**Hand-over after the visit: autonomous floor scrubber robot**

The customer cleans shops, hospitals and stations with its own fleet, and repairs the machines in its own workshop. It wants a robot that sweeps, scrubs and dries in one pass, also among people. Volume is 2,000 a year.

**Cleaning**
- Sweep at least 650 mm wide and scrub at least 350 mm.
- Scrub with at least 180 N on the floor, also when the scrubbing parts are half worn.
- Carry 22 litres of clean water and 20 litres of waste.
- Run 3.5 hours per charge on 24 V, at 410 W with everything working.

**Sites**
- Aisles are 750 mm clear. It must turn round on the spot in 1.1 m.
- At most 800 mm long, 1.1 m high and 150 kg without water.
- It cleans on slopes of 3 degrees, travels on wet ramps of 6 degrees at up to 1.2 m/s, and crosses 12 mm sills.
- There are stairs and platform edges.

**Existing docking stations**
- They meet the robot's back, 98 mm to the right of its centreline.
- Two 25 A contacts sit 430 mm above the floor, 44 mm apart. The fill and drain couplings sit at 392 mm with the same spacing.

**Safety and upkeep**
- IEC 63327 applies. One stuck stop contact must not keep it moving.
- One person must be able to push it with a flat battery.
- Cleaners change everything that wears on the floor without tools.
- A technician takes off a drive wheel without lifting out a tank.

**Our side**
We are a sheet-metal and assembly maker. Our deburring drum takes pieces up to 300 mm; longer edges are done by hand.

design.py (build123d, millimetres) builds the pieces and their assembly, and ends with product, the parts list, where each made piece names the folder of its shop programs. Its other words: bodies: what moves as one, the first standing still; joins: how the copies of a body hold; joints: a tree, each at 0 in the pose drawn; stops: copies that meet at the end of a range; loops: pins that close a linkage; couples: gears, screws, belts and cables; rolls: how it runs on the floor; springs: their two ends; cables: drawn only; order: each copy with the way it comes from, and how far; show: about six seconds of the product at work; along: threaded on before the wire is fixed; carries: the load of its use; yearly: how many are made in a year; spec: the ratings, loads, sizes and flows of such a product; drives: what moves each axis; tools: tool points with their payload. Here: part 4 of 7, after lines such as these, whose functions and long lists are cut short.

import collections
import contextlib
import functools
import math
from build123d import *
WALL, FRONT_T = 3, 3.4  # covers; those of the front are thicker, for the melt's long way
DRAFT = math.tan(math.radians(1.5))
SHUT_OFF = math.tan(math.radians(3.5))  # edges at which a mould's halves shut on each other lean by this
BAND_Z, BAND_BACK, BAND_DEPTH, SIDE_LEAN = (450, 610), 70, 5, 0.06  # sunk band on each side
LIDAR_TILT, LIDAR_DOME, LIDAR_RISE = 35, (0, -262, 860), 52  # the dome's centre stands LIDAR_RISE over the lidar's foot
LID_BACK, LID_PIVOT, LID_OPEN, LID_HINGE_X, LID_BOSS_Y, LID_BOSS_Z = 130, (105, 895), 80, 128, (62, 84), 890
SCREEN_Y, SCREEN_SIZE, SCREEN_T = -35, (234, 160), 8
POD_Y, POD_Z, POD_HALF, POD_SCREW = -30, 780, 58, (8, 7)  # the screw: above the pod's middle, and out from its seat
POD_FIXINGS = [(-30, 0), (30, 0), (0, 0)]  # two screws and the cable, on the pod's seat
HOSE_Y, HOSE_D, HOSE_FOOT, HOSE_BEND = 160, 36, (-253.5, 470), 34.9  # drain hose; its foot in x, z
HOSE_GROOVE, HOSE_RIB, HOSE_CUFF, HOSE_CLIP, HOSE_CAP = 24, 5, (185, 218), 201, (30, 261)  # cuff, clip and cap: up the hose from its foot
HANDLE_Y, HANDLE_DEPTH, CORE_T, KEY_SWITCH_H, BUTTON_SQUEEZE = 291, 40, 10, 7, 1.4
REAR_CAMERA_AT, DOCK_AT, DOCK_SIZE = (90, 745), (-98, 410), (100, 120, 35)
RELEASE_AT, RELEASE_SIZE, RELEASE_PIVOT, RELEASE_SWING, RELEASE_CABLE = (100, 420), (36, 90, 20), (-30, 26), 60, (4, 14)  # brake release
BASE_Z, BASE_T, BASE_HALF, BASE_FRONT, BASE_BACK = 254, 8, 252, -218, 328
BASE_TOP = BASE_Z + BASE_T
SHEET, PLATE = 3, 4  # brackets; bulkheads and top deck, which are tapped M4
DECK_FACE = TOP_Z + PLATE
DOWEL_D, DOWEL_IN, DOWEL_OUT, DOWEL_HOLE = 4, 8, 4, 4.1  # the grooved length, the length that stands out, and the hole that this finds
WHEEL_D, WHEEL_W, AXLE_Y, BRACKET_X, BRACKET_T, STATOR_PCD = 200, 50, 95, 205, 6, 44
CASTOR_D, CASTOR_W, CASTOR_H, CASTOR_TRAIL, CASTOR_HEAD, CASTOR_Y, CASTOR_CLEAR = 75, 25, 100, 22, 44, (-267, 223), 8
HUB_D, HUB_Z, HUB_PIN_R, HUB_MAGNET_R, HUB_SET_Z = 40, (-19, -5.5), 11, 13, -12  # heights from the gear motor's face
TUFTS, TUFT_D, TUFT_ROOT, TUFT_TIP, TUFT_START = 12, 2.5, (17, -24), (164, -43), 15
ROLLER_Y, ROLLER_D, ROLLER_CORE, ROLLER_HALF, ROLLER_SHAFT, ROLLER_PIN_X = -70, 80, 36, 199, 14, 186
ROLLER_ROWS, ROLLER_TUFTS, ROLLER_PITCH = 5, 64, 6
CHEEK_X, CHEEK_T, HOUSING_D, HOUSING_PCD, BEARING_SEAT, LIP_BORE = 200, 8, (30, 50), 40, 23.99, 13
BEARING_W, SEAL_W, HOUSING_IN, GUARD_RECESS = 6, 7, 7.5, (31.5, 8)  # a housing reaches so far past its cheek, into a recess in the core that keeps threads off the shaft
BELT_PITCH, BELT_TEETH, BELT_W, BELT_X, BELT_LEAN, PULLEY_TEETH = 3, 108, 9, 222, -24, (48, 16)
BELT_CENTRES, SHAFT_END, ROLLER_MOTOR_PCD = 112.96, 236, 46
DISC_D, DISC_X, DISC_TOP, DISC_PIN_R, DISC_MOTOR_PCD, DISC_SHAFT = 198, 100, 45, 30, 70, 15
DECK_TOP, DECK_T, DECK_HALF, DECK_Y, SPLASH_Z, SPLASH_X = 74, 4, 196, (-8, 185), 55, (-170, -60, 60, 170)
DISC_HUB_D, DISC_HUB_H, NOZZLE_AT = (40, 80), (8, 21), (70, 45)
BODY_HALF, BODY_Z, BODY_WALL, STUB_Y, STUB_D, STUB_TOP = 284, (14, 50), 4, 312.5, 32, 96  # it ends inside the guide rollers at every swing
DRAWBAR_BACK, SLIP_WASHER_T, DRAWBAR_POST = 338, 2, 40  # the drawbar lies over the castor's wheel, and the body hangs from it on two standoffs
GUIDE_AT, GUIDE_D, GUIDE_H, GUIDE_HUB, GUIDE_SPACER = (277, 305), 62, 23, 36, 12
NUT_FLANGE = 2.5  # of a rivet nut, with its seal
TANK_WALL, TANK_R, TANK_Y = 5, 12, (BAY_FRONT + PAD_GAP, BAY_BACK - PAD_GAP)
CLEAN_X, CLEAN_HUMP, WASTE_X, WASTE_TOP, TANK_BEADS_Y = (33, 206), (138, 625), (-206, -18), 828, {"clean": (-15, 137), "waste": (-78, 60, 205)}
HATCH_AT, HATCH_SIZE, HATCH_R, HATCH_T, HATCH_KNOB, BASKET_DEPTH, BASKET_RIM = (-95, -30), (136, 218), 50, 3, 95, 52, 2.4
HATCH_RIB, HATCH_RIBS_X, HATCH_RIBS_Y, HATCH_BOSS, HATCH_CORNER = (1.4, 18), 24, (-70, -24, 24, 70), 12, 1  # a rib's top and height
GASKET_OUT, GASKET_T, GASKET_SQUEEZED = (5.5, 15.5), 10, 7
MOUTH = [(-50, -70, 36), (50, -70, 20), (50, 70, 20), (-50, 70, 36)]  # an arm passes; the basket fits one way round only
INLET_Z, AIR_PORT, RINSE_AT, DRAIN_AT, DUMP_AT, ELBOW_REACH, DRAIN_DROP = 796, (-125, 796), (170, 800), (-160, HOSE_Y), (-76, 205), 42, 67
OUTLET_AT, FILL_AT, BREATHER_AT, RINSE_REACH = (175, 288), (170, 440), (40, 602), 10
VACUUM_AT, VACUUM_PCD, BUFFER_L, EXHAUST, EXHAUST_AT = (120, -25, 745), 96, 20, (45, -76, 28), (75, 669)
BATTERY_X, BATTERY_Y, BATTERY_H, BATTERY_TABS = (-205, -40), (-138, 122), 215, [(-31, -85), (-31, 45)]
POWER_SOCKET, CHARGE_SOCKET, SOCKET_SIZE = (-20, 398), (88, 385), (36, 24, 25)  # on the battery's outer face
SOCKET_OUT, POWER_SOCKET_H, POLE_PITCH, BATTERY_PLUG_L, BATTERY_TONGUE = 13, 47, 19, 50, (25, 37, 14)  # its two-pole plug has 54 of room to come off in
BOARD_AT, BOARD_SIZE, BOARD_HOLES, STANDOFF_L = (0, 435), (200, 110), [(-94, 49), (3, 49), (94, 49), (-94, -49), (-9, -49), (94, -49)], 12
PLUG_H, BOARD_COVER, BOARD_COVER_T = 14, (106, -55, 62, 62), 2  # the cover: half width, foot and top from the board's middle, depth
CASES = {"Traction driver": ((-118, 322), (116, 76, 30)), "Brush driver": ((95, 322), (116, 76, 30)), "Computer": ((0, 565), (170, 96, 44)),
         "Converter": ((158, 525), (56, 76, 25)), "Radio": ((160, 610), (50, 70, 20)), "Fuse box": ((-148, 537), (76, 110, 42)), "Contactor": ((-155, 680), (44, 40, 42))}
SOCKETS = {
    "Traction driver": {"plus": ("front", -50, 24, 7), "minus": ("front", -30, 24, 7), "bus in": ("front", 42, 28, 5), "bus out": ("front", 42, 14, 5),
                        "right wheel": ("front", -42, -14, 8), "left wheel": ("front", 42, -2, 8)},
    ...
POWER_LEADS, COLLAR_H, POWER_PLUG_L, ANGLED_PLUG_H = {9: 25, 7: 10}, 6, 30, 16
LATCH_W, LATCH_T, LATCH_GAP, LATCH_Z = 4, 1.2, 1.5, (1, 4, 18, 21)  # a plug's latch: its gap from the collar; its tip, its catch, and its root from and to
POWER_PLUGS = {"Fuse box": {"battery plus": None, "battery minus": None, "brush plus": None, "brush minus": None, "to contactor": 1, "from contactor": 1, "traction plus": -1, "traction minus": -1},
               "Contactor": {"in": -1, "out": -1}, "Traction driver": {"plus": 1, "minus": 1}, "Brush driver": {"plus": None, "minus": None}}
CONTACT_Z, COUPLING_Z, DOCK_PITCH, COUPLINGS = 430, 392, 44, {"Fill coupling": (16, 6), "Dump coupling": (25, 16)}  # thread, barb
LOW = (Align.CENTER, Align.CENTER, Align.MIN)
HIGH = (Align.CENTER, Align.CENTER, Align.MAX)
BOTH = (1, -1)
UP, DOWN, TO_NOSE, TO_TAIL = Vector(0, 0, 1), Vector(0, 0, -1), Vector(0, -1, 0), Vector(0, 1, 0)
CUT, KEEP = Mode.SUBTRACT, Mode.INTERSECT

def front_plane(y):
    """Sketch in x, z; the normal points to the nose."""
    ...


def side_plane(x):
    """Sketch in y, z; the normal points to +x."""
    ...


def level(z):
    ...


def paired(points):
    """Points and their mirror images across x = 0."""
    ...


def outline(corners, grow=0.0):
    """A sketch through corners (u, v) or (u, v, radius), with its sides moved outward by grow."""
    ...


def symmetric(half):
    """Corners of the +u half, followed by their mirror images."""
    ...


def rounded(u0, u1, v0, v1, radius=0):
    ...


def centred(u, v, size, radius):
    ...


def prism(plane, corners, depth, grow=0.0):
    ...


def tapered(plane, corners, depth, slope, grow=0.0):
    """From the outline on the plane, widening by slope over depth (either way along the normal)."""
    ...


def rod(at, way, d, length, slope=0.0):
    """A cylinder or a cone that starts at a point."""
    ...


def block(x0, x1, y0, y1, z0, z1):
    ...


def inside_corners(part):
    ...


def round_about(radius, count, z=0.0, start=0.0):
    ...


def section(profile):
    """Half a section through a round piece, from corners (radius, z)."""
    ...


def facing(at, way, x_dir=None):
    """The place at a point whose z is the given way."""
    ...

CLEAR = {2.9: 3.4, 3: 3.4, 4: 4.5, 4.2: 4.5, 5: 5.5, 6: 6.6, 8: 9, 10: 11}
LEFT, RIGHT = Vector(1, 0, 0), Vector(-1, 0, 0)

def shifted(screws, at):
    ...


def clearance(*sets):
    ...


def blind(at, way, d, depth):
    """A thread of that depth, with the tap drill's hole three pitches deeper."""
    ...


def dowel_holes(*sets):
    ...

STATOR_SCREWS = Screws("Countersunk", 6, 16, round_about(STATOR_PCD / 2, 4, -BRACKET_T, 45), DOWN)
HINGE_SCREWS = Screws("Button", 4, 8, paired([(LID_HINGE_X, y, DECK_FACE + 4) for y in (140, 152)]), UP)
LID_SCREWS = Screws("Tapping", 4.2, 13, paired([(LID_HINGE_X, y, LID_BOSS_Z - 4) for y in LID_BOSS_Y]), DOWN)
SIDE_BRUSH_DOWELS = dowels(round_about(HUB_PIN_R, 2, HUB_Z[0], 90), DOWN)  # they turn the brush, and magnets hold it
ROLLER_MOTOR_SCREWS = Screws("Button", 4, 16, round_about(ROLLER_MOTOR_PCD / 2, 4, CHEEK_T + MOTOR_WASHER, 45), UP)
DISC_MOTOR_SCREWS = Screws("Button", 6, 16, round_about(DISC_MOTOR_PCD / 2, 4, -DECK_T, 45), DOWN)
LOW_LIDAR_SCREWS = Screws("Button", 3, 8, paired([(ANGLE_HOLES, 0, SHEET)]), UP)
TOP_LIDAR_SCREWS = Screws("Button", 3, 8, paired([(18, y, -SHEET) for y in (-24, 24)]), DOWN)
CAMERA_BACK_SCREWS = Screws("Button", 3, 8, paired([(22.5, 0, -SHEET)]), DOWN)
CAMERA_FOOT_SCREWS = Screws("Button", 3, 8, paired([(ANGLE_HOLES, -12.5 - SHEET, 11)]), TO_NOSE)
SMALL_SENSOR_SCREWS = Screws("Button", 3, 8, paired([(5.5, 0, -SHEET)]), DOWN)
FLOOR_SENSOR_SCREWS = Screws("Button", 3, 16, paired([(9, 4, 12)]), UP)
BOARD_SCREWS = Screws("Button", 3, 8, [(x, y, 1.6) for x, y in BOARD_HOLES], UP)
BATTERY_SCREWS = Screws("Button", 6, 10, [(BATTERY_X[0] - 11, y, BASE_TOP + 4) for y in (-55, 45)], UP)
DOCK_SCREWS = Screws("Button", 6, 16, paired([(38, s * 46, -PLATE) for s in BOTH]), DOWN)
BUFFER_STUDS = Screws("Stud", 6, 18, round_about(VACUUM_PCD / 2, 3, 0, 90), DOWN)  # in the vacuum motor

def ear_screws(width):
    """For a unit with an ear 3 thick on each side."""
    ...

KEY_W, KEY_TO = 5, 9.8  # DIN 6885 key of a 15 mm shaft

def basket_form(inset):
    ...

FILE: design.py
def make_basket(drilled=True):
    """It hangs by its rim in the waste tank's mouth, above the water, and catches what the hose brings."""
    with BuildPart() as basket:
        add(basket_form(0))
        extrude(outline(MOUTH, GASKET_OUT[0] - 0.5), amount=BASKET_RIM)
        add(basket_form(2), mode=CUT)
        with BuildSketch(level(-BASKET_DEPTH)):
            with GridLocations(40, 7.5, 2, 14):
                SlotOverall(34, 3)
        extrude(amount=2, mode=CUT)
        if drilled:
            add(rod((0, 0, INLET_Z - WASTE_TOP), LEFT, 34, HATCH_SIZE[0]), mode=CUT)
    return basket.part


def hatch_form(inset):
    """A shallow dish, open upward; z = 0 is the face that bears on the gasket."""
    return tapered(level(inset), centred(0, 0, HATCH_SIZE, HATCH_R), HATCH_T + HATCH_RIB[1], DRAFT / 1.5, -0.8 * inset)


def make_hatch():
    """Ribs carry the knobs' pull to its long sides; a boss under each knob lands on the rivet nut."""
    (thick, high), (width, length), drop = HATCH_RIB, HATCH_SIZE, GASKET_SQUEEZED - NUT_FLANGE
    ribs = [*(centred(s * HATCH_RIBS_X, 0, (thick, length), 0) for s in BOTH), *(centred(0, y, (width, thick), 0) for y in HATCH_RIBS_Y)]
    with BuildPart() as hatch:
        add(hatch_form(0))
        add(hatch_form(HATCH_T), mode=CUT)
        add([tapered(level(HATCH_T + high), rib, -high - 1, DRAFT / 2).intersect(hatch_form(1)).solid() for rib in ribs])
        add([rod((0, s * HATCH_KNOB, -drop), UP, HATCH_BOSS, drop, DRAFT) for s in BOTH])
        add([rod((x, y, -drop), UP, 3, drop, DRAFT) for x, y in paired([(MOUTH[1][0] + 1.5, s * 30) for s in BOTH])])  # they keep the basket down
        fillet(inside_corners(hatch.part), HATCH_CORNER)
        add([rod((0, s * HATCH_KNOB, HATCH_T), DOWN, CLEAR[6], HATCH_T + drop, DRAFT / 2) for s in BOTH], mode=CUT)
    return hatch.part


def make_hatch_gasket():
    with BuildPart() as gasket:
        extrude(outline(MOUTH, GASKET_OUT[1]), amount=GASKET_T)
        extrude(outline(MOUTH, GASKET_OUT[0]), amount=GASKET_T, mode=CUT)
    return gasket.part


# ---------------------------------------------------------------- Dock and control board
def dock_points(z):
    return paired([(DOCK_PITCH / 2, z - DOCK_AT[1], 0)])


def make_dock_block():
    with BuildPart() as dock:
        Box(*DOCK_SIZE, align=LOW)
        add([rod(at, UP, 8.2, DOCK_SIZE[2]) for at in dock_points(CONTACT_Z)], mode=CUT)
        add([rod(at, UP, thread, DOCK_SIZE[2]) for at, (thread, _) in zip(dock_points(COUPLING_Z), COUPLINGS.values())], mode=CUT)
        add([blind((x, y, 0), UP, 6, 15) for x, y, _ in DOCK_SCREWS.seats], mode=CUT)
    return dock.part


CONTACT_HEAD, CONTACT_L, CONTACT_THREAD = (22, 3), 54, 22


def make_charge_contact():
    with BuildPart() as contact:
        Cylinder(CONTACT_HEAD[0] / 2, CONTACT_HEAD[1], align=LOW)
        Cylinder(4, CONTACT_L, align=HIGH)
        chamfer(contact.edges().sort_by(Axis.Z)[0], 0.8)
    return contact.part


def make_control_board():
    with BuildPart() as board:
        Box(*BOARD_SIZE, 1.6, align=LOW)
        add([rod((x, y, 0), UP, 3.2, 1.6) for x, y, _ in BOARD_SCREWS.seats], mode=CUT)
    return board.part


def board_cover_form(inset):
    half, foot, top, depth = BOARD_COVER
    with BuildPart() as form:
        add(tapered(level(-1), rounded(-half, half, foot - 30, top, 8), depth + 1 - inset, -SHUT_OFF, -inset))
        fillet(form.faces().sort_by(Axis.Z)[-1].edges(), 4 - inset)
    return form.part


def make_board_cover():
    """It sheds what comes in at the seams and the sensor slot. It is open below only, and every lead leaves it downward."""
    half, foot, top, depth = BOARD_COVER
    with BuildPart() as cover:
        add([board_cover_form(0), ears(2 * half)])
        add(board_cover_form(BOARD_COVER_T), mode=CUT)
        add(block(-2 * half, 2 * half, foot, 2 * top, 0, depth), mode=KEEP)
    return cover.part


# ---------------------------------------------------------------- Standard parts
HEADS = {"Cap": {5: (8.5, 5), 8: (13, 8), 10: (16, 10)}, "Thumb": {4: (16, 3.5)}, "Button": {3: (5.7, 1.65), 4: (7.6, 2.2), 5: (9.5, 2.75), 6: (10.5, 3.3)},
         "Tapping": {2.9: (5.5, 2.4), 4.2: (8, 3.5)}, "Countersunk": {6: (13.4, 3.7)}}
SHOULDERS = {6: (5, 9.5, 10, 4.5), 8: (6, 11, 13, 5.5), 10: (8, 13, 16, 7)}  # thread, its length, head diameter and height, all as in ISO 7379
NUTS = {5: (8, 4.7), 6: (10, 5.2), 8: (13, 6.8), 10: (16, 8.4)}


def hexagon(z, flats, height):
    return prism(level(z), [at[:2] for at in round_about(flats / math.sqrt(3), 6)], height)


def make_screw(kind, d, length):
    across, high = HEADS.get(kind, {}).get(d, (d, 0))
    r, top = across / 2, high * (kind != "Countersunk")
    flat = [(d / 2, 0), (r, 0), (r, high - 0.4), (r - 0.4, high)]
    head = {"Cap": flat, "Thumb": flat, "Countersunk": [(d / 2, -high), (r, 0)], "Set": [(d / 2, 0)]}.get(
        kind, [(d / 2, 0), (r, 0), (r, 0.25 * high), (0.8 * r, 0.7 * high), (0.5 * r, high)])
    tip = [(0.3, -length), (d / 2, 0.8 * d - length)] if kind == "Tapping" else [(d / 2 - 0.4, -length), (d / 2, 0.4 - length)]
    with BuildPart() as screw:
        revolve(section([(0, -length), *tip, *head, (0, top)]), Axis.Z)
        if kind != "Thumb":
            add(hexagon(top, (0.8 if kind == "Cap" else 0.55) * d, -0.4 * d), mode=CUT)
    return screw.part


def make_shoulder_screw(d, length):
    thread, reach, across, high = SHOULDERS[d]
    with BuildPart() as screw:
        revolve(section([(0, -reach), (thread / 2, -reach), (thread / 2, 0), (d / 2 - 0.02, 0), (d / 2 - 0.02, length), (across / 2, length), (across / 2, length + high), (0, length + high)]), Axis.Z)
        add(hexagon(length + high, d / 2, -0.55 * high), mode=CUT)
    return screw.part


def make_sleeve(bore, outer, length):
    with BuildPart() as sleeve:
        Cylinder(outer / 2, length, align=LOW)
        if bore:
            Cylinder(bore / 2, length, align=LOW, mode=CUT)
    return sleeve.part


def make_dowel():
    """The grooved length lies under z = 0; it is drawn round, over its ridges"""
    r = DOWEL_D / 2
    with BuildPart() as dowel:
        revolve(section([(0, -DOWEL_IN), (r + 0.04, -DOWEL_IN), (r + 0.04, 0), (r, 0), (r, DOWEL_OUT - 0.8), (r - 0.6, DOWEL_OUT), (0, DOWEL_OUT)]), Axis.Z)
    return dowel.part


def receptacle(at, way, d):
    """The collar of a sealed socket for a lead of that diameter, with the slot for its plug's key."""
    return rod(Vector(at) - Vector(way), way, d + 5, COLLAR_H + 1).cut(rod(at, way, d + 2, COLLAR_H), prism(Plane(at, z_dir=way).offset(2), rounded(0, d, -1, 1), 5))


def make_nut(d):
    with BuildPart() as nut:
        add(hexagon(0, *NUTS[d]))
        Cylinder(d / 2, NUTS[d][1], align=LOW, mode=CUT)
    return nut.part


def make_drawbar_post():
    with BuildPart() as post:
        add([hexagon(0, NUTS[8][0], DRAWBAR_POST), rod((0, 0, 0), DOWN, 8, 14)])
        add(rod((0, 0, DRAWBAR_POST), DOWN, 8, 16), mode=CUT)
    return post.part


def make_shaft_seal():
    """Its dust lip lies at z = 0, toward the brush."""
    shaft, outer = ROLLER_SHAFT / 2, BEARING_SEAT / 2 + 0.06
    with BuildPart() as seal:
        revolve(section([(shaft, 0), (outer, 0), (outer, SEAL_W), (outer - 1.4, SEAL_W), (outer - 1.4, 2), (shaft + 2, 2), (shaft + 2, 6), (shaft + 0.8, 6), (shaft, 4.8), (shaft, 4.4),
                         (shaft + 0.8, 2), (shaft, 0.5)]), Axis.Z)
    return seal.part


def make_flanged(bore, outer, depth, flange, high):
    """Bush or clinch nut: the flange stands on z = 0, the body goes down into the hole."""
    with BuildPart() as part:
        revolve(section([(bore / 2, -depth), (outer / 2, -depth), (outer / 2, 0), (flange / 2, 0), (flange / 2, high), (bore / 2, high)]), Axis.Z)
    return part.part


def make_rivet_nut():
    with BuildPart() as nut:
        revolve(section([(0, -16), (4.5, -16), (4.5, 0), (6.5, 0), (6.5, NUT_FLANGE), (3, NUT_FLANGE), (3, -14), (0, -14)]), Axis.Z)
    return nut.part


def make_grommet(hole, sheet):
    """Its flange stands on z = 0, and its barb springs out behind the sheet."""
    r = hole / 2
    with BuildPart() as grommet:
        revolve(section([(r - 2, -sheet - 2), (r - 0.4, -sheet - 2), (r + 0.6, -sheet), (r, -sheet), (r, 0), (r + 2, 0), (r + 2, 1.5), (r - 2, 1.5)]), Axis.Z)
    return grommet.part


LUG_T, LUG_BARREL = 1.5, Vector(13, 0, 12)


def make_cable_lug():
    with BuildPart() as lug:
        add([rod((0, 0, 0), UP, 15, LUG_T), block(0, LUG_BARREL.X, -3, 3, 0, LUG_T), rod(LUG_BARREL, DOWN, 7, LUG_BARREL.Z)])
        add(rod((0, 0, 0), UP, 8.4, LUG_T), mode=CUT)
    return lug.part


def make_wing_knob():
    with BuildPart() as knob:
        Cylinder(7, 12, align=LOW)
        extrude(Plane.YZ * outline(symmetric([(7, 6), (18, 12, 3), (18, 23, 4)])), amount=7, both=True)
        Cylinder(3, 16, align=HIGH)
    return knob.part


def make_star_knob():
    with BuildPart() as knob:
        with BuildSketch(level(13)) as star:
            Circle(20)
            with PolarLocations(22.4, 7):
                Circle(6, mode=CUT)
            fillet(star.vertices(), 2.4)
        extrude(amount=13)
        Cylinder(7, 13, align=LOW)
        Cylinder(4, 20, align=HIGH)
    return knob.part


def make_plain_wheel(d, width):
    with BuildPart() as wheel:
        revolve(section([(4.1, 0), (d / 2, 0, width / 4), (d / 2, width, width / 4), (4.1, width)]), Axis.Z)
    return wheel.part


def make_guide_roller():
    r, hub, top = GUIDE_D / 2, GUIDE_HUB / 2, 4 + GUIDE_H
    with BuildPart() as roller:
        revolve(section([(4.1, 0), (hub, 0, 1), (hub, 4), (r, 4, GUIDE_H / 4), (r, top, GUIDE_H / 4), (hub, top), (hub, top + 2.5, 1), (6.5, top + 2.5), (6.5, top + 5.6), (4.1, top + 5.6)]), Axis.Z)
    return roller.part


# Hub motor, from the bracket's face outward
HUB_BEARINGS_Z = (13, 43)


def make_hub_stator():
    with BuildPart() as stator:
        revolve(section([(0, 0), (28, 0), (28, 12.5), (12.5, 12.5), (12.5, 26), (50, 26), (50, 16), (73, 16), (73, 42), (50, 42), (50, 32), (12.5, 32), (12.5, 50), (0, 50)]), Axis.Z)
        add([rod((x, y, 0), UP, 6, 12) for x, y, _ in STATOR_SCREWS.seats], mode=CUT)
    return stator.part


def make_hub_rotor():
    with BuildPart() as rotor:
        revolve(section([(29, 4), (82, 4), (82, 4 + WHEEL_W), (0, 4 + WHEEL_W), (0, 50.5), (18.55, 50.5), (18.55, 43), (23, 43), (23, 50.5), (74, 50.5), (74, 8), (33, 8),
                         (33, 20), (18.55, 20), (18.55, 13), (29, 13)]), Axis.Z)
    return rotor.part


def make_tyre():
    with BuildPart() as tyre:
        revolve(section([(82, 4), (WHEEL_D / 2, 4, 8), (WHEEL_D / 2, 4 + WHEEL_W, 8), (82, 4 + WHEEL_W)]), Axis.Z)
    return tyre.part


def make_castor_head():
    with BuildPart() as head:
        revolve(section([(0, -8.4), (8.5, -8.4), (8.5, -6.4), (6, -6.4), (6, -4), (CASTOR_HEAD / 2, -4, 2), (CASTOR_HEAD / 2, 0), (5, 0), (5, 14), (4, 15), (0, 15)]), Axis.Z)
    return head.part


CASTOR_AXLE = Vector(CASTOR_TRAIL, 0, CASTOR_D / 2 - CASTOR_H)


def make_castor_fork():
    leg, inside = [(-14, -4.2), (CASTOR_TRAIL - 6, CASTOR_AXLE.Z - 9, 5), (CASTOR_TRAIL + 12, CASTOR_AXLE.Z - 5, 5), (14, -4.2)], CASTOR_W / 2 + 1
    with BuildPart() as fork:
        add([rod((0, 0, -4.2), DOWN, CASTOR_HEAD, 2), rod(CASTOR_AXLE + TO_NOSE * (inside + 5), TO_TAIL, 8, 2 * inside + 10)])
        add([prism(front_plane(s * inside), leg, -s * 3) for s in BOTH])
        add(rod((0, 0, 0), DOWN, 12.2, 7), mode=CUT)
    return fork.part


def make_castor_wheel():
    with BuildPart() as wheel:
        with Locations(facing(CASTOR_AXLE, TO_TAIL)):
            Cylinder(CASTOR_D / 2, CASTOR_W)
            fillet(wheel.edges().filter_by(GeomType.CIRCLE), 6)
            Cylinder(6.9, CASTOR_W + 1.6)
            Cylinder(4.1, CASTOR_W + 2, mode=CUT)
    return wheel.part


def make_side_brush_boss():
    top, r = HUB_Z[0], TUFT_ROOT[0] - 0.5
    with BuildPart() as boss_part:
        revolve(section([(4.5, top), (4.5, top - 10), (0, top - 10), (0, top - 17), (5, top - 17), (7, top - 11), (r - 2.5, top - 11), (r, top - 8), (r, top - 3.7), (HUB_D / 2, top - 3.7), (HUB_D / 2, top)]), Axis.Z)
        add(dowel_holes(SIDE_BRUSH_DOWELS), mode=CUT)
    return boss_part.part


def make_side_brush_tufts():
    root, tip = (Vector(r, 0, z) for r, z in (TUFT_ROOT, TUFT_TIP))
    with BuildPart() as tufts:
        revolve(section(rounded(root.X - 0.5, root.X + 2, root.Z - 1.6, root.Z + 1.3)), Axis.Z)
        with PolarLocations(0, TUFTS):
            add(rod(root, tip - root, TUFT_D, (tip - root).length))
    return tufts.part


def make_roller_core():
    with BuildPart() as core:
        Cylinder(ROLLER_CORE / 2, 2 * ROLLER_HALF)
        Cylinder(ROLLER_SHAFT / 2 + 0.1, 2 * ROLLER_HALF, mode=CUT)
        add([rod((0, 0, s * ROLLER_HALF), (0, 0, -s), *GUARD_RECESS) for s in BOTH], mode=CUT)
        add(block(-15, 15, -2.1, 2.1, ROLLER_PIN_X - 2, ROLLER_HALF), mode=CUT)  # the drive pin lies here
    return core.part


def make_roller_bristles():
    root = ROLLER_CORE / 2
    with BuildPart() as bristles:
        revolve(section(rounded(root, root + 1.4, -194, 194)), Axis.Z)
        with BuildSketch(Plane.XZ) as row:
            with Locations((root + 0.5, 0)):
                with GridLocations(0, ROLLER_PITCH, 1, ROLLER_TUFTS):
                    Rectangle(ROLLER_D / 2 - root - 0.5, 4, align=(Align.MIN, Align.CENTER))
        tufts = extrude(row.sketch, amount=0.75, both=True, mode=Mode.PRIVATE)
        with PolarLocations(0, ROLLER_ROWS):
            add(tufts)
    return bristles.part


ROLLER_SOCKET, DISC_SOCKET = ((0, 0, -90), DOWN, 6), ((0, -40, 90), TO_NOSE, 6)


def make_roller_motor():
    with BuildPart() as motor:
        revolve(section([(4.1, 2), (12.5, 2), (12.5, 0), (28.5, 0), (28.5, -90, 3), (0, -90), (0, -10), (4.1, -10)]), Axis.Z)
        add(receptacle(*ROLLER_SOCKET))
        add([rod((x, y, 0), DOWN, 4, 10) for x, y, _ in ROLLER_MOTOR_SCREWS.seats], mode=CUT)
    return motor.part

PULLEY_R = [teeth * BELT_PITCH / (2 * math.pi) for teeth in PULLEY_TEETH]  # pitch radii
BELT_SLANT = math.asin((PULLEY_R[0] - PULLEY_R[1]) / BELT_CENTRES)
BELT_RUN, BELT_LAND, BELT_BACK, PULLEY_SET_Z = BELT_CENTRES * math.cos(BELT_SLANT), 0.38, 0.8, 10.2


def make_pulley(teeth, bore):
    tip = teeth * BELT_PITCH / (2 * math.pi) - BELT_LAND
    with BuildPart() as pulley:
        with BuildSketch():
            Circle(tip)
            with PolarLocations(tip - 0.3, teeth):
                Circle(1.1, mode=CUT)
        extrude(amount=5.5, both=True)
        add([rod((0, 0, s * 5.5), (0, 0, s), 2 * tip + 4, 1) for s in BOTH] + [rod((0, 0, 6.5), UP, bore + 14, 7.5)])
        add([rod((0, 0, -7), UP, bore, 22), rod((0, 0, PULLEY_SET_Z), LEFT, 4, 20)], mode=CUT)
    return pulley.part


def belt_point(s, out):
    """So far along the belt from the top of the large pulley, and so far outside its pitch line."""
    start = math.pi / 2 - BELT_SLANT
    for length, radius, centre, angle, curved in ((BELT_RUN, PULLEY_R[0], 0, start, False), (2 * start * PULLEY_R[1], PULLEY_R[1], BELT_CENTRES, start, True),
                                                  (BELT_RUN, PULLEY_R[1], BELT_CENTRES, -start, False), (math.inf, PULLEY_R[0], 0, -start, True)):
        if s < length:
            angle, along = (angle - s / radius, 0) if curved else (angle, s)
            return centre + (radius + out) * math.cos(angle) + along * math.sin(angle), (radius + out) * math.sin(angle) - along * math.cos(angle)
        s -= length


def make_belt():
    tooth = ((-0.8, 0.04), (-0.35, -1), (0.35, -1), (0.8, 0.04))
    with BuildPart() as belt:
        with BuildSketch():
            with BuildLine():
                large, small = (Vector(x + (r + BELT_BACK) * math.sin(BELT_SLANT), (r + BELT_BACK) * math.cos(BELT_SLANT)) for x, r in zip((0, BELT_CENTRES), PULLEY_R))
                Line(large, small)
                ThreePointArc(small, (BELT_CENTRES + PULLEY_R[1] + BELT_BACK, 0), (small.X, -small.Y))
                Line((small.X, -small.Y), (large.X, -large.Y))
                ThreePointArc((large.X, -large.Y), (-PULLEY_R[0] - BELT_BACK, 0), large)
            make_face()
            add(outline([belt_point((k + 0.5) * BELT_PITCH + u, v - BELT_LAND) for k in range(BELT_TEETH) for u, v in tooth]), mode=CUT)
        extrude(amount=BELT_W / 2, both=True)
    return belt.part


def make_disc_motor():
    with BuildPart() as motor:
        revolve(section([(10.1, -3), (20, -3), (20, 0), (45, 0), (45, 48), (40, 50), (40, 105, 4), (0, 105), (0, 10), (10.1, 10)]), Axis.Z)
        add(receptacle(*DISC_SOCKET))
        add([rod((x, y, 0), UP, 6, 14) for x, y, _ in DISC_MOTOR_SCREWS.seats], mode=CUT)
    return motor.part


DISC_HUB_Z = DISC_TOP - DECK_TOP  # from the gear motor's face


def make_disc_motor_shaft():
    shoulder = DISC_HUB_Z + DISC_HUB_H[1]
    with BuildPart() as shaft:
        add([rod((0, 0, 10), DOWN, 20, 10 - shoulder), rod((0, 0, shoulder), DOWN, DISC_SHAFT - 0.03, DISC_HUB_H[1] - 1)])
        add(block(0, KEY_TO - 0.3, 0.02 - KEY_W / 2, KEY_W / 2 - 0.02, DISC_HUB_Z + 3, shoulder - 2))  # its key
        add(rod((0, 0, DISC_HUB_Z), UP, 6, 17), mode=CUT)
    return shaft.part


def make_disc_brush():
    with BuildPart() as brush:
        revolve(section([(13, 25), (DISC_D / 2, 25), (DISC_D / 2 - 4, DISC_TOP), (64, DISC_TOP), (64, 37), (52, 37), (52, DISC_TOP), (13, DISC_TOP)]), Axis.Z)
        add([rod(at, UP, 11, 26) for radius, count in ((DISC_D / 2 - 6.5, 36), (75, 24), (42, 12)) for at in round_about(radius, count)])  # tufts
        add([rod(at, DOWN, 6.4, 10) for at in round_about(DISC_PIN_R, 2, DISC_TOP)] + [rod(at, DOWN, 8, 13) for at in round_about(58, 6, 37)], mode=CUT)
    return brush.part


ACTUATOR_TUBE, ACTUATOR_EYE, ACTUATOR_SOCKET = 131, 12, ((0, -51, -27), TO_NOSE, 5)


def actuator_eye():
    return prism(side_plane(-ACTUATOR_EYE / 2), rounded(-8, 8, -8, 8, 7.9), ACTUATOR_EYE)


def make_actuator_case():
    """It hangs from its upper pin."""
    with BuildPart() as case:
        extrude(level(-12) * outline(rounded(-18, 18, -51, 17, 14)), amount=-30)
        add([actuator_eye(), block(-6, 6, -8, 8, -13, 0), rod((0, 0, -42), DOWN, 28, ACTUATOR_TUBE - 42), rod((0, -33, -42), DOWN, 32, 55), receptacle(*ACTUATOR_SOCKET)])
        add([rod((0, 0, -44), DOWN, 16.2, ACTUATOR_TUBE), rod((-8, 0, 0), LEFT, 6.1, 16)], mode=CUT)
    return case.part


def make_actuator_rod():
    """It stands on its lower pin."""
    with BuildPart() as ram:
        add([actuator_eye(), block(-6, 6, -5, 5, 0, 11), rod((0, 0, 10), UP, 16, 95)])
        add(rod((-8, 0, 0), LEFT, 6.1, 16), mode=CUT)
    return ram.part


def make_tank_fitting(hole, barb, outside, inside):
    """Flange and barb stand on the tank's outside; inside is what reaches through the wall."""
    bore = barb / 2 - 1.2
    with BuildPart() as fitting:
        revolve(section([(bore, -inside), (hole / 2 - 0.1, -inside), (hole / 2 - 0.1, 0), (hole / 2 + 5, 0), (hole / 2 + 5, 3), (barb / 2, 3), (barb / 2, outside), (bore, outside)]), Axis.Z)
    return fitting.part


RINSE_BARB = Vector(24, 0, RINSE_REACH)


def make_rinse_nozzle():
    """Its barb is turned along the wall, toward x."""
    with BuildPart() as nozzle:
        add([make_tank_fitting(12, 6, RINSE_REACH, 30), rod((0, 0, 3), UP, 10, RINSE_REACH + 2), rod(RINSE_BARB, RIGHT, 6, RINSE_BARB.X)])
        add([rod((0, 0, 0), UP, 3.6, RINSE_REACH + 2), rod(RINSE_BARB, RIGHT, 3.6, RINSE_BARB.X)], mode=CUT)
    return nozzle.part


def make_air_outlet():
    """It draws from its upper side, away from the water and the inlet's spray; x points down."""
    with BuildPart() as outlet:
        add([make_tank_fitting(STUB_D, HOSE_BORE, 30, 60), rod((0, 0, -60), UP, STUB_D - 0.2, 2)])
        add(block(-STUB_D, -4, -12, 12, -55, -12), mode=CUT)
    return outlet.part


SOCKET_FACE, SWITCH_END = 3, 15  # out from the tank's wall


def make_switch_socket():
    with BuildPart() as socket_part:
        revolve(section([(8, -17), (11.9, -17), (11.9, 0), (17, 0), (17, SOCKET_FACE), (8, SOCKET_FACE)]), Axis.Z)
    return socket_part.part


def make_level_switch():
    with BuildPart() as switch:
        revolve(section([(0, -70), (7, -70), (7, -28), (4, -28), (4, -20), (8, -20), (8, 0), (12, 0), (12, 4), (5, 4), (5, 12), (0, 12)]), Axis.Z)
    return switch.part


ELBOW_R, ELBOW_BARB, HOSE_BORE = 20, 50, 30


def make_tank_elbow(reach, inside):
    with BuildPart() as elbow:
        with BuildLine(Plane.XZ):
            FilletPolyline((0, -inside), (0, reach), (ELBOW_BARB, reach), radius=ELBOW_R)
        with BuildSketch(level(-inside)):
            Circle(HOSE_BORE / 2)
            Circle(HOSE_BORE / 2 - 2, mode=CUT)
        sweep()
        revolve(section([(14, -TANK_WALL), (STUB_D / 2 - 0.1, -TANK_WALL), (STUB_D / 2 - 0.1, 0), (22, 0), (22, 3), (14, 3)]), Axis.Z)
        with Locations(facing((ELBOW_BARB - 3, 0, reach), LEFT)):
            Torus(HOSE_BORE / 2 - 0.6, 1.1)  # the bead that the clamp sits behind
    return elbow.part


def hose_plane():
    """The foot of the drain hose's straight run; x points into the robot."""
    return Plane((HOSE_FOOT[0], HOSE_Y, HOSE_FOOT[1]), x_dir=(1, 0, -SIDE_LEAN), z_dir=(SIDE_LEAN, 0, 1))


# The parked hose ends under the full tank's level, so its cuff is a shut-off cock: it is opened once the hose hangs in the drain.
CUFF_D, COCK_SOCKET, COCK_SEAT, COCK_T, COCK_BORE, COCK_TURN = 41, 12, 21, 3, 26, 90  # socket and seat: up the cuff


def make_drain_hose():
    root, crest, bore, turn = HOSE_D / 2 - 2, HOSE_D / 2, HOSE_BORE / 2, 90 + math.degrees(math.atan(SIDE_LEAN))
    rib = [(root - 0.4, 0.6), (crest, 1.4), (crest, 3.2), (root - 0.4, 4)]
    ribs = [(r, z + dz) for z in range(0, HOSE_CUFF[0], HOSE_RIB) for r, dz in rib]
    end = HOSE_CUFF[0] + COCK_SOCKET
    bend = Axis((HOSE_BEND, 0, 0), TO_NOSE)
    with BuildPart() as hose:
        revolve(section([(bore, 0), (root - 0.4, 0), *ribs, (root - 0.4, end), (bore, end)]), Axis.Z)
        ring = Face(Wire.make_circle(root - 0.4), [Wire.make_circle(bore)])
        revolve(ring, bend, turn)
        add([Solid.revolve(section([(bore + 0.3, -1.5), (crest, -1.5), (crest, 1.5), (bore + 0.3, 1.5)]), 360, Axis.Z).rotate(bend, a) for a in range(6, 90, 13)])
        add(Solid.extrude(Face(Wire.make_circle(crest), [Wire.make_circle(0.97 * bore)]), DOWN * 34).rotate(bend, turn))  # it grips the elbow
    return hose.part


def cock_ports(z, turned):
    """Two sectors of 80 degrees through a disc."""
    return [Solid.revolve(section(rounded(4, COCK_BORE / 2 - 0.5, z, z + COCK_T)), 80, Axis.Z).rotate(Axis.Z, turned + a) for a in (5, 185)]


def make_drain_cock():
    (foot, top), socket, bore, spout = HOSE_CUFF, HOSE_D / 2 - 2.4, COCK_BORE / 2, HOSE_CAP[0] / 2 + 0.05
    seat, end = foot + COCK_SEAT, foot + COCK_SOCKET
    with BuildPart() as cock:
        revolve(section([(socket, foot), (CUFF_D / 2, foot), (CUFF_D / 2, top, 3), (spout, top), (spout, top - 4), (spout + 1, top - 4), (spout + 1, seat), (0, seat),
                         (0, seat - COCK_T), (bore, seat - COCK_T), (bore, end), (socket, end)]), Axis.Z)
        add(cock_ports(seat - COCK_T, 0), mode=CUT)
    return cock.part


def make_drain_spout():
    """Its disc lies on the cock's, shut; a quarter turn lines their ports up."""
    (outer, top), bore, seat, collar = (HOSE_CAP[0] / 2, HOSE_CAP[1]), COCK_BORE / 2, HOSE_CUFF[0] + COCK_SEAT, HOSE_CUFF[1] - 4
    with BuildPart() as spout:
        revolve(section([(0, seat), (outer + 1, seat), (outer + 1, collar), (outer, collar), (outer, top, 4), (outer - 5, top), (outer - 5, top - 2), (bore, top - 5),
                         (bore, seat + COCK_T), (0, seat + COCK_T)]), Axis.Z)
        add(cock_ports(seat, COCK_TURN), mode=CUT)
    return spout.part


def make_hose_clamp():
    r = HOSE_D / 2
    with BuildPart() as clamp:
        revolve(section(rounded(r, r + 0.6, -4.5, 4.5)), Axis.Z)
        add([block(r + 0.3, r + 9, -8, 8, -5, 5), rod((r + 5, 8, 0), TO_TAIL, 7, 6)])  # the worm's housing, and its head
    return clamp.part


def make_hose_clip():
    """It stands on the groove's floor; the hose runs along y."""
    centre = HOSE_GROOVE * math.cos(math.atan(SIDE_LEAN))
    with BuildPart() as clip:
        with BuildSketch(Plane.XZ):
            Rectangle(10, 5, align=(Align.CENTER, Align.MIN))
            with Locations((0, centre)):
                Circle(CUFF_D / 2 + 1.2)
                Circle(CUFF_D / 2, mode=CUT)
                Rectangle(34, 30, align=(Align.CENTER, Align.MIN), mode=CUT)
        extrude(amount=6, both=True)
        Cylinder(1.5, 5, align=LOW, mode=CUT)
    return clip.part


def ears(width):
    with BuildPart() as plate:
        extrude(outline(centred(0, 0, (width + 26, 14), 4)), amount=3)
        add(clearance(ear_screws(width)), mode=CUT)
    return plate.part


def barbs(points):
    return [rod(at, UP, 6, 14) for at in points]


def make_water_pump():
    with BuildPart() as pump:
        add([ears(52), block(-16, 16, -20, 20, 0, 12), rod((0, -50, 30), TO_TAIL, 48, 85), prism(front_plane(75), rounded(-26, 26, 4, 56, 10), 40)])
        add(barbs(paired([(12, 55, 56)])))
    return pump.part


def make_water_valve():
    with BuildPart() as valve:
        add([ears(24), block(-12, 12, -20, 20, 0, 20), rod((0, 0, 20), UP, 20, 28), *barbs([(0, s * 15.5, 20) for s in BOTH])])
    return valve.part


def make_strainer():
    """Drawn upside down: head, shut-off cock and bowl stand over z = 0, the barbs reach down through the plate."""
    with BuildPart() as strainer:
        add([ears(32), rod((0, 0, 0), UP, 32, 26), rod((0, 0, 26), UP, 36, 36), rod((0, 0, 14), TO_NOSE, 10, 26), block(-4, 4, -30, -26, 8, 40)])
        add([rod((s * 10, 0, 0), DOWN, 6, BASE_T + 14) for s in BOTH])
    return strainer.part


def make_nozzle():
    with BuildPart() as nozzle:
        add([hexagon(0, 13, 6), rod((0, 0, 6), UP, 6, 14), rod((0, 0, 0), DOWN, 10, 14)])
        add(rod((0, 0, -14), UP, 3, 34), mode=CUT)
    return nozzle.part


def make_dock_coupling(thread, barb):
    r, bore = thread / 2, barb / 2 - 1
    with BuildPart() as coupling:
        revolve(section([(bore, -55), (barb / 2, -55), (barb / 2, -41), (r, -41), (r, 0), (r + 3, 0), (r + 3, 3), (r - 2, 3), (bore + 2, -6), (bore, -6)]), Axis.Z)
    return coupling.part


EXHAUST_L, VACUUM_SOCKETS = 55, [((-10, -20, 140), UP, 7), ((8, -20, 140), UP, 3)]  # supply; speed signal


def make_vacuum_motor():
    with BuildPart() as motor:
        revolve(section([(0, 0), (14, 0), (14, -36), (15, -36), (15, 0), (65, 0, 5), (65, 55, 5), (45, 55), (45, 140, 6), (0, 140)]), Axis.Z)
        add([rod(Vector(EXHAUST) + TO_NOSE * 18, TO_TAIL, 36, 18 - EXHAUST[1]), rod(EXHAUST, UP, HOSE_BORE, EXHAUST_L), *(receptacle(*at) for at in VACUUM_SOCKETS)])
        add([rod((x, y, 0), UP, 6, 20) for x, y, _ in BUFFER_STUDS.seats] + [rod(EXHAUST, UP, HOSE_BORE - 4, EXHAUST_L)], mode=CUT)
    return motor.part


BATTERY_PLUG_PLACE = facing((BATTERY_X[0] - SOCKET_OUT, POWER_SOCKET[0] - SOCKET_SIZE[0] / 2, POWER_SOCKET[1]), TO_NOSE, UP)


def battery_tongue(mouth, grow):
    """Two of its corners are cut, so that the plug goes in one way only."""
    length, high, wide = BATTERY_TONGUE
    return prism(mouth, symmetric([(high / 2, -wide / 2), (high / 2, wide / 2 - 4), (high / 2 - 4, wide / 2)]), -length, grow)


def make_battery_plug():
    with BuildPart() as plug:
        extrude(outline(centred(0, 0, (POWER_SOCKET_H, BATTERY_TONGUE[2] + 7), 3)), amount=BATTERY_PLUG_L)
        add(battery_tongue(Plane.XY, 0.03))
    return plug.part


def power_receptacle(d):
    """A power socket's collar, with the lug for its plug's latch."""
    collar = d / 2 + 2.5
    return receptacle((0, 0, 0), UP, d).fuse(block(-LATCH_W / 2, LATCH_W / 2, -collar - LATCH_GAP + 0.1, 0.5 - collar, LATCH_Z[1], COLLAR_H))


def make_power_plug(d, angled):
    """z = 0 is the socket's floor. The key lies along x and the latch toward -y; an angled plug's lead leaves along y."""
    collar, (tip, catch, under, over) = d / 2 + 2.5, LATCH_Z
    inner = -collar - LATCH_GAP
    latch = [(inner - LATCH_T, tip), (inner, tip), (inner + 0.6, catch - 0.8), (inner + 0.6, catch), (inner, catch), (inner, under), (-collar, under), (-collar, over), (inner - LATCH_T, over)]
    with BuildPart() as plug:
        add([rod((0, 0, 0), UP, d + 1.9, COLLAR_H), rod((0, 0, COLLAR_H), UP, d + 7, ANGLED_PLUG_H if angled else POWER_PLUG_L), block(0, collar, -0.9, 0.9, 2.5, COLLAR_H)])
        extrude(Plane.YZ * outline(latch), amount=LATCH_W / 2, both=True)
        if angled:
            add(rod((0, 0, COLLAR_H + ANGLED_PLUG_H / 2), TO_TAIL, d + 5, POWER_PLUG_L))
    return plug.part


def make_battery():
    """It slides in from the side: its tabs go under two shoulder screws, and its outer flange is screwed down."""
    (x0, x1), (y0, y1) = BATTERY_X, BATTERY_Y
    with BuildPart() as battery:
        extrude(level(BASE_TOP) * outline(rounded(x0, x1, y0, y1, 8)), amount=BATTERY_H)
        extrude(level(BASE_TOP) * outline(rounded(x0 - 19, x0 + 10, y0 + 30, y1 - 30, 5)), amount=4)
        for x, y in BATTERY_TABS:
            add(block(x1, x + 9, y - 13, y + 13, BASE_TOP, BASE_TOP + 5.8))
            add(prism(level(BASE_TOP), [(x - 4.3, y - 4.3, 4), (x + 5, y - 4.3), (x + 10, y - 8), (x + 10, y + 8), (x + 5, y + 4.3), (x - 4.3, y + 4.3, 4)], 6), mode=CUT)
        add([prism(side_plane(x0), centred(*at, (SOCKET_SIZE[0], high), 3), -SOCKET_SIZE[2]) for at, high in ((POWER_SOCKET, POWER_SOCKET_H), (CHARGE_SOCKET, SOCKET_SIZE[1]))])
        add(battery_tongue(Plane(BATTERY_PLUG_PLACE), 0), mode=CUT)
        add(clearance(BATTERY_SCREWS), mode=CUT)
    return battery.part


def unit_socket(unit, name):
    """Its place on the case, the way that it faces, and its lead's diameter."""
    (width, height, depth), (face, u, v, d) = CASES[unit][1], SOCKETS[unit][name]
    return {"front": ((u, v, depth), UP, d), "top": ((u, height / 2, v), TO_TAIL, d), "bottom": ((u, -height / 2, v), TO_NOSE, d),
            "left": ((width / 2, u, v), LEFT, d), "right": ((-width / 2, u, v), RIGHT, d)}[face]


def power_socket(unit, name):
    """Its plug's place on the case; a straight plug has its latch away from the bulkhead."""
    (point, way, _), turned = unit_socket(unit, name), POWER_PLUGS[unit][name]
    return facing(point, way, LEFT * turned if turned else way.cross(UP))


def make_cased_unit(name):
    """A sealed case with two ears, and fins if it is large."""
    width, height, depth = CASES[name][1]
    with BuildPart() as case:
        extrude(outline(centred(0, 0, (width, height), 3)), amount=depth)
        add(ears(width))
        for label, (*_, d) in SOCKETS[name].items():
            add(power_socket(name, label) * power_receptacle(d) if label in POWER_PLUGS.get(name, {}) else receptacle(*unit_socket(name, label)))
        if width > 100:
            add([block(x - 2, x + 2, -height, height, depth - 8, depth) for x in range(-16, 17, 8)], mode=CUT)
    return case.part


RELEASE_AXIS, RELEASE_SOCKET = Vector(0, *RELEASE_PIVOT), ((-8, RELEASE_SIZE[1] / 2, 10), TO_TAIL, 3)


def make_release_body():
    width, height, depth = RELEASE_SIZE
    with BuildPart() as body:
        extrude(outline(centred(0, 0, (width, height), 3)), amount=depth)
        add([ears(width), receptacle(*RELEASE_SOCKET), rod(RELEASE_AXIS + RIGHT * 15, LEFT, 5, 30)])
        add([prism(side_plane(s * 10.2), rounded(RELEASE_AXIS.Y - 6, RELEASE_AXIS.Y + 6, depth - 1, RELEASE_AXIS.Z + 5, 2), s * 4.8) for s in BOTH])
    return body.part


def make_release_lever():
    y, z = RELEASE_PIVOT
    with BuildPart() as lever:
        extrude(Plane.YZ * outline([(y - 5, z - 5, 4.9), (y + 50, z - 5), (y + 68, z + 2, 2), (y + 68, z + 7, 2), (y + 48, z + 5), (y - 5, z + 5, 4.9)]), amount=10, both=True)
        add(rod(RELEASE_AXIS + RIGHT * 10, LEFT, 5, 20), mode=CUT)
    return lever.part


def make_depth_camera():
    with BuildPart() as camera:
        extrude(outline(centred(0, 0, (90, 25), 8)), amount=22)
        add([rod((x, 0, 22), DOWN, d, 1.5, -0.5) for x, d in ((-32, 11), (-14, 8), (10, 9), (30, 11))], mode=CUT)
        add([rod((x, y, 0), UP, 3, 7) for x, y, _ in CAMERA_BACK_SCREWS.seats] + [rod((x, y + SHEET, z), TO_TAIL, 3, 7) for x, y, z in CAMERA_FOOT_SCREWS.seats], mode=CUT)
    return camera.part


SIDE_CAMERA_HALF = 55.2


def make_side_camera():
    with BuildPart() as camera:
        extrude(Plane.YZ * outline([(-16, 0), (16, 0), (16, 20), (6, 21.5), (-16, 9.5)]), amount=SIDE_CAMERA_HALF, both=True)
        add([rod((x, -6.5, 15.8), (0, 0.48, -0.88), 11, 2.5) for x in (-28, 0, 28)], mode=CUT)
        add([rod((u, v, 0), UP, 3, 7) for u, v in POD_FIXINGS[:2]] + [rod((s * SIDE_CAMERA_HALF, *POD_SCREW), (-s, 0, 0), 3, 7.2) for s in BOTH], mode=CUT)
    return camera.part


def make_small_sensor(body, lens, reach):
    """A lamp or a camera, 24 long, with its lens in front."""
    with BuildPart() as sensor:
        revolve(section([(0, 0), (body / 2, 0), (body / 2, 24), (lens / 2, 24), (lens / 2, reach), (lens / 2 - 1.5, reach), (lens / 2 - 2.5, reach - 1), (0, reach - 1)]), Axis.Z)
        add([rod((x, y, 0), UP, 3, 7) for x, y, _ in SMALL_SENSOR_SCREWS.seats], mode=CUT)
    return sensor.part


def make_top_lidar():
    with BuildPart() as lidar:
        extrude(outline(centred(0, 0, (60, 60), 10)), amount=26)
        revolve(section([(0, 26), (24.5, 26), (24.5, LIDAR_RISE - 4), (22, LIDAR_RISE - 3), (22, LIDAR_RISE + 22, 21.9), (0, LIDAR_RISE + 22)]), Axis.Z)
        add([rod((x, y, 0), UP, 3, 7) for x, y, _ in TOP_LIDAR_SCREWS.seats], mode=CUT)
    return lidar.part


def make_low_lidar():
    with BuildPart() as lidar:
        extrude(outline(centred(0, 0, (40, 40), 6)), amount=-30)
        revolve(section([(0, -45), (17.5, -45, 3), (17.5, -30), (0, -30)]), Axis.Z)
        add([rod((x, y, 0), DOWN, 3, 7) for x, y, _ in LOW_LIDAR_SCREWS.seats], mode=CUT)
    return lidar.part


def make_floor_sensor():
    with BuildPart() as sensor:
        extrude(outline(centred(0, 0, (26, 24), 2)), amount=12)
        add(clearance(FLOOR_SENSOR_SCREWS), mode=CUT)
    return sensor.part


CLIFF_SOCKET = ((0, 12, 6), TO_TAIL, 3)


def make_cliff_sensor():
    with BuildPart() as sensor:
        add(make_floor_sensor())
        add(block(-9, 9, -12, -11, 3, 9), mode=CUT)  # its window
    return sensor.part


def make_touchscreen():
    with BuildPart() as screen:
        extrude(outline(centred(0, 0, SCREEN_SIZE, 6)), amount=SCREEN_T)
        fillet(screen.edges().group_by(Axis.Z)[0], WALL / 2)  # the back of its case
    return screen.part


def make_key_switch():
    with BuildPart() as switch:
        Box(11, 11, 4, align=LOW)
        Cylinder(2.5, KEY_SWITCH_H, align=LOW)
    return switch.part


HINGE_AXIS = Vector(0, 0, LID_PIVOT[1] - DECK_FACE)
HINGE_PLACE = Pos(LID_HINGE_X, LID_PIVOT[0], DECK_FACE)


def make_hinge_foot():
    with BuildPart() as foot:
        add([block(-12, 12, -5, 54, 0, 4), block(-5, 5, -5, 5, 0, HINGE_AXIS.Z), rod(HINGE_AXIS + RIGHT * 5, LEFT, 11, 10), rod(HINGE_AXIS + RIGHT * 12, LEFT, 5, 24)])
        add(clearance(shifted(HINGE_SCREWS, HINGE_PLACE.inverse())), mode=CUT)
    return foot.part


def make_hinge_leaf():
    top = LID_BOSS_Z - DECK_FACE
    with BuildPart() as leaf:
        add(block(-12, 12, -50, -7, top - 4, top))
        add([part for s in BOTH for part in (rod(HINGE_AXIS + LEFT * (s * 5.1), LEFT * s, 11, 6.9), block(s * 5.1, s * 12, -8, -1, top - 4, HINGE_AXIS.Z))])
        add([rod(HINGE_AXIS + RIGHT * 12, LEFT, 5, 24), *clearance(shifted(LID_SCREWS, HINGE_PLACE.inverse()))], mode=CUT)
    return leaf.part


STOP_TRAVEL = 5


def make_stop_body():
    with BuildPart() as body:
        revolve(section([(0, -13), (11, -13), (11, 0), (14.75, 0), (14.75, 11, 1.2), (9.17, 11), (9.17, 5.2), (0, 5.2)]), Axis.Z)
    return body.part


def make_stop_head():
    with BuildPart() as head:
        revolve(section([(0, 10.2), (9, 10.2), (9, 20), (14, 20, 1), (14, 32), (15, 33), (15, 36.5, 1.5), (6, 39, 25), (0, 39)]), Axis.Z)
    return head.part


def make_stop_contacts():
    with BuildPart() as contacts:
        extrude(level(-13) * outline(centred(0, 0, (29.5, 29.5), 2)), amount=-6)
        add([block(s * 0.15, s * 9.85, -19, 19, -47, -19) for s in BOTH])
    return contacts.part


# ---------------------------------------------------------------- Catalogue units
GEAR_MOTOR_D = 36  # gearbox diameter
GEAR_MOTOR_MOTOR = 35.8  # motor diameter
GEAR_MOTOR_GEAR = 39.5  # gearbox length, longer with each stage
GEAR_MOTOR_CAN = 57  # motor length behind it
GEAR_MOTOR_ENC = 0  # encoder's length behind the motor, without its plug; 0 without one
GEAR_MOTOR_SHAFT = 8  # shaft diameter
GEAR_MOTOR_FLAT = 7  # shaft thickness at the flat
GEAR_MOTOR_CUT = 15  # length of the flat
GEAR_MOTOR_E = 20  # shaft length from the front face
GEAR_MOTOR_BOSS = 22  # centring boss diameter
GEAR_MOTOR_BH = 2.5  # centring boss height
GEAR_MOTOR_PCD = 28  # bolt circle
GEAR_MOTOR_N = 4  # tapped holes
GEAR_MOTOR_MS = 3  # thread of the holes
GEAR_MOTOR_DEEP = 7  # depth of the holes


def make_gear_motor_gearbox():
    with BuildPart() as box:
        with Locations((0, 0, -GEAR_MOTOR_GEAR / 2)):
            Cylinder(GEAR_MOTOR_D / 2, GEAR_MOTOR_GEAR)
        chamfer(box.edges(), 0.4)
        with BuildSketch(Plane.XY.offset(-GEAR_MOTOR_DEEP - 1), Plane.XY.offset(2 - GEAR_MOTOR_GEAR)):
            Circle(GEAR_MOTOR_D / 2)
            Circle(GEAR_MOTOR_D / 2 - 0.4, mode=Mode.SUBTRACT)
        extrude(amount=0.5, mode=Mode.SUBTRACT)  # joints of front cover, ring gear and motor flange
        with Locations((0, 0, GEAR_MOTOR_BH / 2)):
            Cylinder(GEAR_MOTOR_BOSS / 2, GEAR_MOTOR_BH)
        with PolarLocations(GEAR_MOTOR_PCD / 2, GEAR_MOTOR_N, 45):
            Cylinder(GEAR_MOTOR_MS / 2, 2 * GEAR_MOTOR_DEEP, mode=Mode.SUBTRACT)
        Cylinder(GEAR_MOTOR_SHAFT / 2 + 0.1, 2 * GEAR_MOTOR_DEEP, mode=Mode.SUBTRACT)
    return box.part


def make_gear_motor_motor():
    end = -GEAR_MOTOR_GEAR - GEAR_MOTOR_CAN
    with BuildPart() as motor:
        with Locations((0, 0, end + GEAR_MOTOR_CAN / 2)):
            Cylinder(GEAR_MOTOR_MOTOR / 2, GEAR_MOTOR_CAN)
        fillet(motor.edges().group_by(Axis.Z)[0], GEAR_MOTOR_MOTOR * 0.03)
        with Locations((0, 0, end + GEAR_MOTOR_CAN * 0.45)):
            Cylinder(GEAR_MOTOR_MOTOR / 2 + 0.08, GEAR_MOTOR_CAN * 0.6)  # flux ring rolled round the can
        if GEAR_MOTOR_ENC:
            with Locations((0, 0, end - GEAR_MOTOR_ENC / 2)):
                Cylinder(GEAR_MOTOR_MOTOR * 0.45, GEAR_MOTOR_ENC)  # encoder under its cap
            with Locations((0, -GEAR_MOTOR_MOTOR * 0.2, end - GEAR_MOTOR_ENC - 2)):
                Box(15, 5, 5)  # six-way plug
            with Locations((0, -GEAR_MOTOR_MOTOR * 0.2, end - GEAR_MOTOR_ENC - 3)):
                Box(13, 3.6, 4, mode=Mode.SUBTRACT)
        else:
            with Locations((0, 0, end - 1)):
                Cylinder(GEAR_MOTOR_MOTOR * 0.16, 2)  # rear bearing
            with Locations((GEAR_MOTOR_MOTOR * 0.33, 0, end - 2.5), (-GEAR_MOTOR_MOTOR * 0.33, 0, end - 2.5)):
                Box(0.5, GEAR_MOTOR_MOTOR * 0.09, 7)  # terminals
    return motor.part


def make_gear_motor_shaft():
    with BuildPart() as shaft:
        with Locations((0, 0, (GEAR_MOTOR_E - GEAR_MOTOR_DEEP) / 2)):
            Cylinder(GEAR_MOTOR_SHAFT / 2 - 0.015, GEAR_MOTOR_E + GEAR_MOTOR_DEEP)
        chamfer(shaft.edges().group_by(Axis.Z)[-1], 0.4)
        with Locations((GEAR_MOTOR_FLAT, 0, GEAR_MOTOR_E - GEAR_MOTOR_CUT / 2)):
            Box(GEAR_MOTOR_SHAFT, GEAR_MOTOR_SHAFT, GEAR_MOTOR_CUT, mode=Mode.SUBTRACT)  # the flat
    return shaft.part


BUFFER_D = 20  # diameter
BUFFER_H = 20  # height over the plates, without studs
BUFFER_THREAD = 6  # thread, major diameter
BUFFER_PLATE = 2  # thickness of the plates
BUFFER_LOW_STUD = [18]  # stud below the lower plate, none in kind C
BUFFER_LOW_NUT = []  # depth of the tapped hole in the lower plate, none in kinds A and B
BUFFER_TOP_STUD = [18]  # stud above the upper plate, none in kinds B and C
BUFFER_TOP_NUT = []  # depth of the tapped hole in the upper plate, none in kind A


def buffer_helper(studs, nuts):
    low = (Align.CENTER, Align.CENTER, Align.MIN)
    with BuildPart() as plate:
        Cylinder(BUFFER_D / 2 - 0.3, BUFFER_PLATE, align=low)
        for length in studs:
            with Locations((0, 0, -length)):
                Cylinder(BUFFER_THREAD / 2, length + 0.1, align=low)
            chamfer(plate.faces().sort_by(Axis.Z)[0].edges(), 0.12 * BUFFER_THREAD)
        for depth in nuts:  # a closed bush, riveted in the plate and buried in the rubber
            Cylinder(0.78 * BUFFER_THREAD, depth + 1, align=low)
            Cylinder(BUFFER_THREAD / 2, depth, align=low, mode=Mode.SUBTRACT)
    return plate.part


def make_buffer_lower_plate():
    return buffer_helper(BUFFER_LOW_STUD, BUFFER_LOW_NUT)


def make_buffer_rubber_body():
    with BuildPart() as rubber:
        with Locations((0, 0, BUFFER_H / 2)):
            Cylinder(BUFFER_D / 2, BUFFER_H - 2 * BUFFER_PLATE)
        for depth in BUFFER_LOW_NUT:
            Cylinder(0.78 * BUFFER_THREAD + 0.02, 2 * depth + 2.04, mode=Mode.SUBTRACT)
        for depth in BUFFER_TOP_NUT:
            with Locations((0, 0, BUFFER_H)):
                Cylinder(0.78 * BUFFER_THREAD + 0.02, 2 * depth + 2.04, mode=Mode.SUBTRACT)
    return rubber.part


def make_buffer_upper_plate():
    with BuildPart() as plate:
        with Locations(Location((0, 0, BUFFER_H), (180, 0, 0))):
            add(buffer_helper(BUFFER_TOP_STUD, BUFFER_TOP_NUT))
    return plate.part


PILLAR_M = 3  # both threads, major diameter
PILLAR_PITCH = 0.5  # thread pitch
PILLAR_L = 25  # length of the hexagon, the height that it gives
PILLAR_STUD = 6  # stud length
PILLAR_AF = 5.5  # width across flats
PILLAR_DEPTH = 6  # female thread depth


def make_pillar_standoff():
    up, down = (Align.CENTER, Align.CENTER, Align.MIN), (Align.CENTER, Align.CENTER, Align.MAX)
    with BuildPart() as standoff:
        Cylinder(0.59 * PILLAR_AF, PILLAR_L, align=up)
        chamfer(standoff.edges().filter_by(GeomType.CIRCLE), 0.08 * PILLAR_AF)  # turned ends, which cut the hexagon's corners
        with BuildSketch():
            RegularPolygon(PILLAR_AF / 2, 6, major_radius=False, rotation=30)
        extrude(amount=PILLAR_L, mode=Mode.INTERSECT)
        with Locations((0, 0, PILLAR_L)):
            Cylinder(PILLAR_M / 2, PILLAR_DEPTH, align=down, mode=Mode.SUBTRACT)  # female thread, at its major diameter
        Cylinder(PILLAR_M / 2 - 0.65 * PILLAR_PITCH, 1.5 * PILLAR_PITCH, align=down)  # undercut
        with Locations((0, 0, -1.5 * PILLAR_PITCH)):
            Cylinder(PILLAR_M / 2, PILLAR_STUD - 1.5 * PILLAR_PITCH, align=down)  # stud
        chamfer(standoff.edges().group_by(Axis.Z)[0], 0.6 * PILLAR_PITCH)
    return standoff.part


POWER_BARREL = 19  # barrel thread, major diameter
POWER_HEAD = 22  # head diameter
POWER_HEAD_H = 2  # head height
POWER_BUTTON = 14.5  # button diameter
POWER_RAISE = 0.3  # how far the button stands above the head
POWER_TRAVEL = 2.5  # button travel
POWER_THREAD_L = 16  # threaded length behind the panel's front
POWER_DEPTH = 30  # depth behind the panel's front, without the tabs
POWER_TABS = [[-4.75, 0], [0, 0], [4.75, 0]]  # tabs' places, x and y
POWER_TAB_L = 7  # tab length
POWER_NUT = 22  # nut across flats
POWER_PANEL = 2  # panel thickness for which the nut is drawn
POWER_RING = []  # diameter of the light ring, on lit sizes


def make_power_body():
    with BuildPart() as body:
        with Locations((0, 0, POWER_HEAD_H / 2)):
            Cylinder(POWER_HEAD / 2, POWER_HEAD_H)
        chamfer(body.edges().sort_by(Axis.Z)[-1], 0.8)
        with Locations((0, 0, -POWER_THREAD_L / 2)):
            Cylinder(POWER_BARREL / 2, POWER_THREAD_L)
        with Locations((0, 0, -POWER_DEPTH / 2)):
            Cylinder(POWER_BARREL / 2 - 1, POWER_DEPTH)  # plastic switch block
        with Locations(*[(x, y, -POWER_DEPTH - POWER_TAB_L / 2) for x, y in POWER_TABS]):
            Box(0.5, 2.2 if POWER_BARREL < 14 else 2.8, POWER_TAB_L)
        with Locations(*[Location((x, y, -POWER_DEPTH - POWER_TAB_L + 2), (0, 90, 0)) for x, y in POWER_TABS]):
            Cylinder(0.6, 1, mode=Mode.SUBTRACT)
        for ring in POWER_RING:  # light ring round the button
            with Locations((0, 0, POWER_HEAD_H)):
                Cylinder(ring / 2, 0.5, mode=Mode.SUBTRACT)
        with Locations((0, 0, POWER_HEAD_H - 2.6 - POWER_TRAVEL)):
            Cylinder(POWER_BUTTON / 2 + 0.1, 9, align=(Align.CENTER, Align.CENTER, Align.MIN), mode=Mode.SUBTRACT)
    return body.part

def make_power_button():
    with BuildPart() as button:
        with Locations((0, 0, POWER_HEAD_H - 2.5)):
            Cylinder(POWER_BUTTON / 2, 2.5 + POWER_RAISE, align=(Align.CENTER, Align.CENTER, Align.MIN))
        fillet(button.edges().sort_by(Axis.Z)[-1], 0.25)
    return button.part


def make_power_nut():
    with BuildPart() as nut:
        with BuildSketch(Plane.XY.offset(-POWER_PANEL)):
            RegularPolygon(POWER_NUT / 2, 6, major_radius=False)
            Circle(POWER_BARREL / 2 + 0.04, mode=Mode.SUBTRACT)
        extrude(amount=-3)
    return nut.part
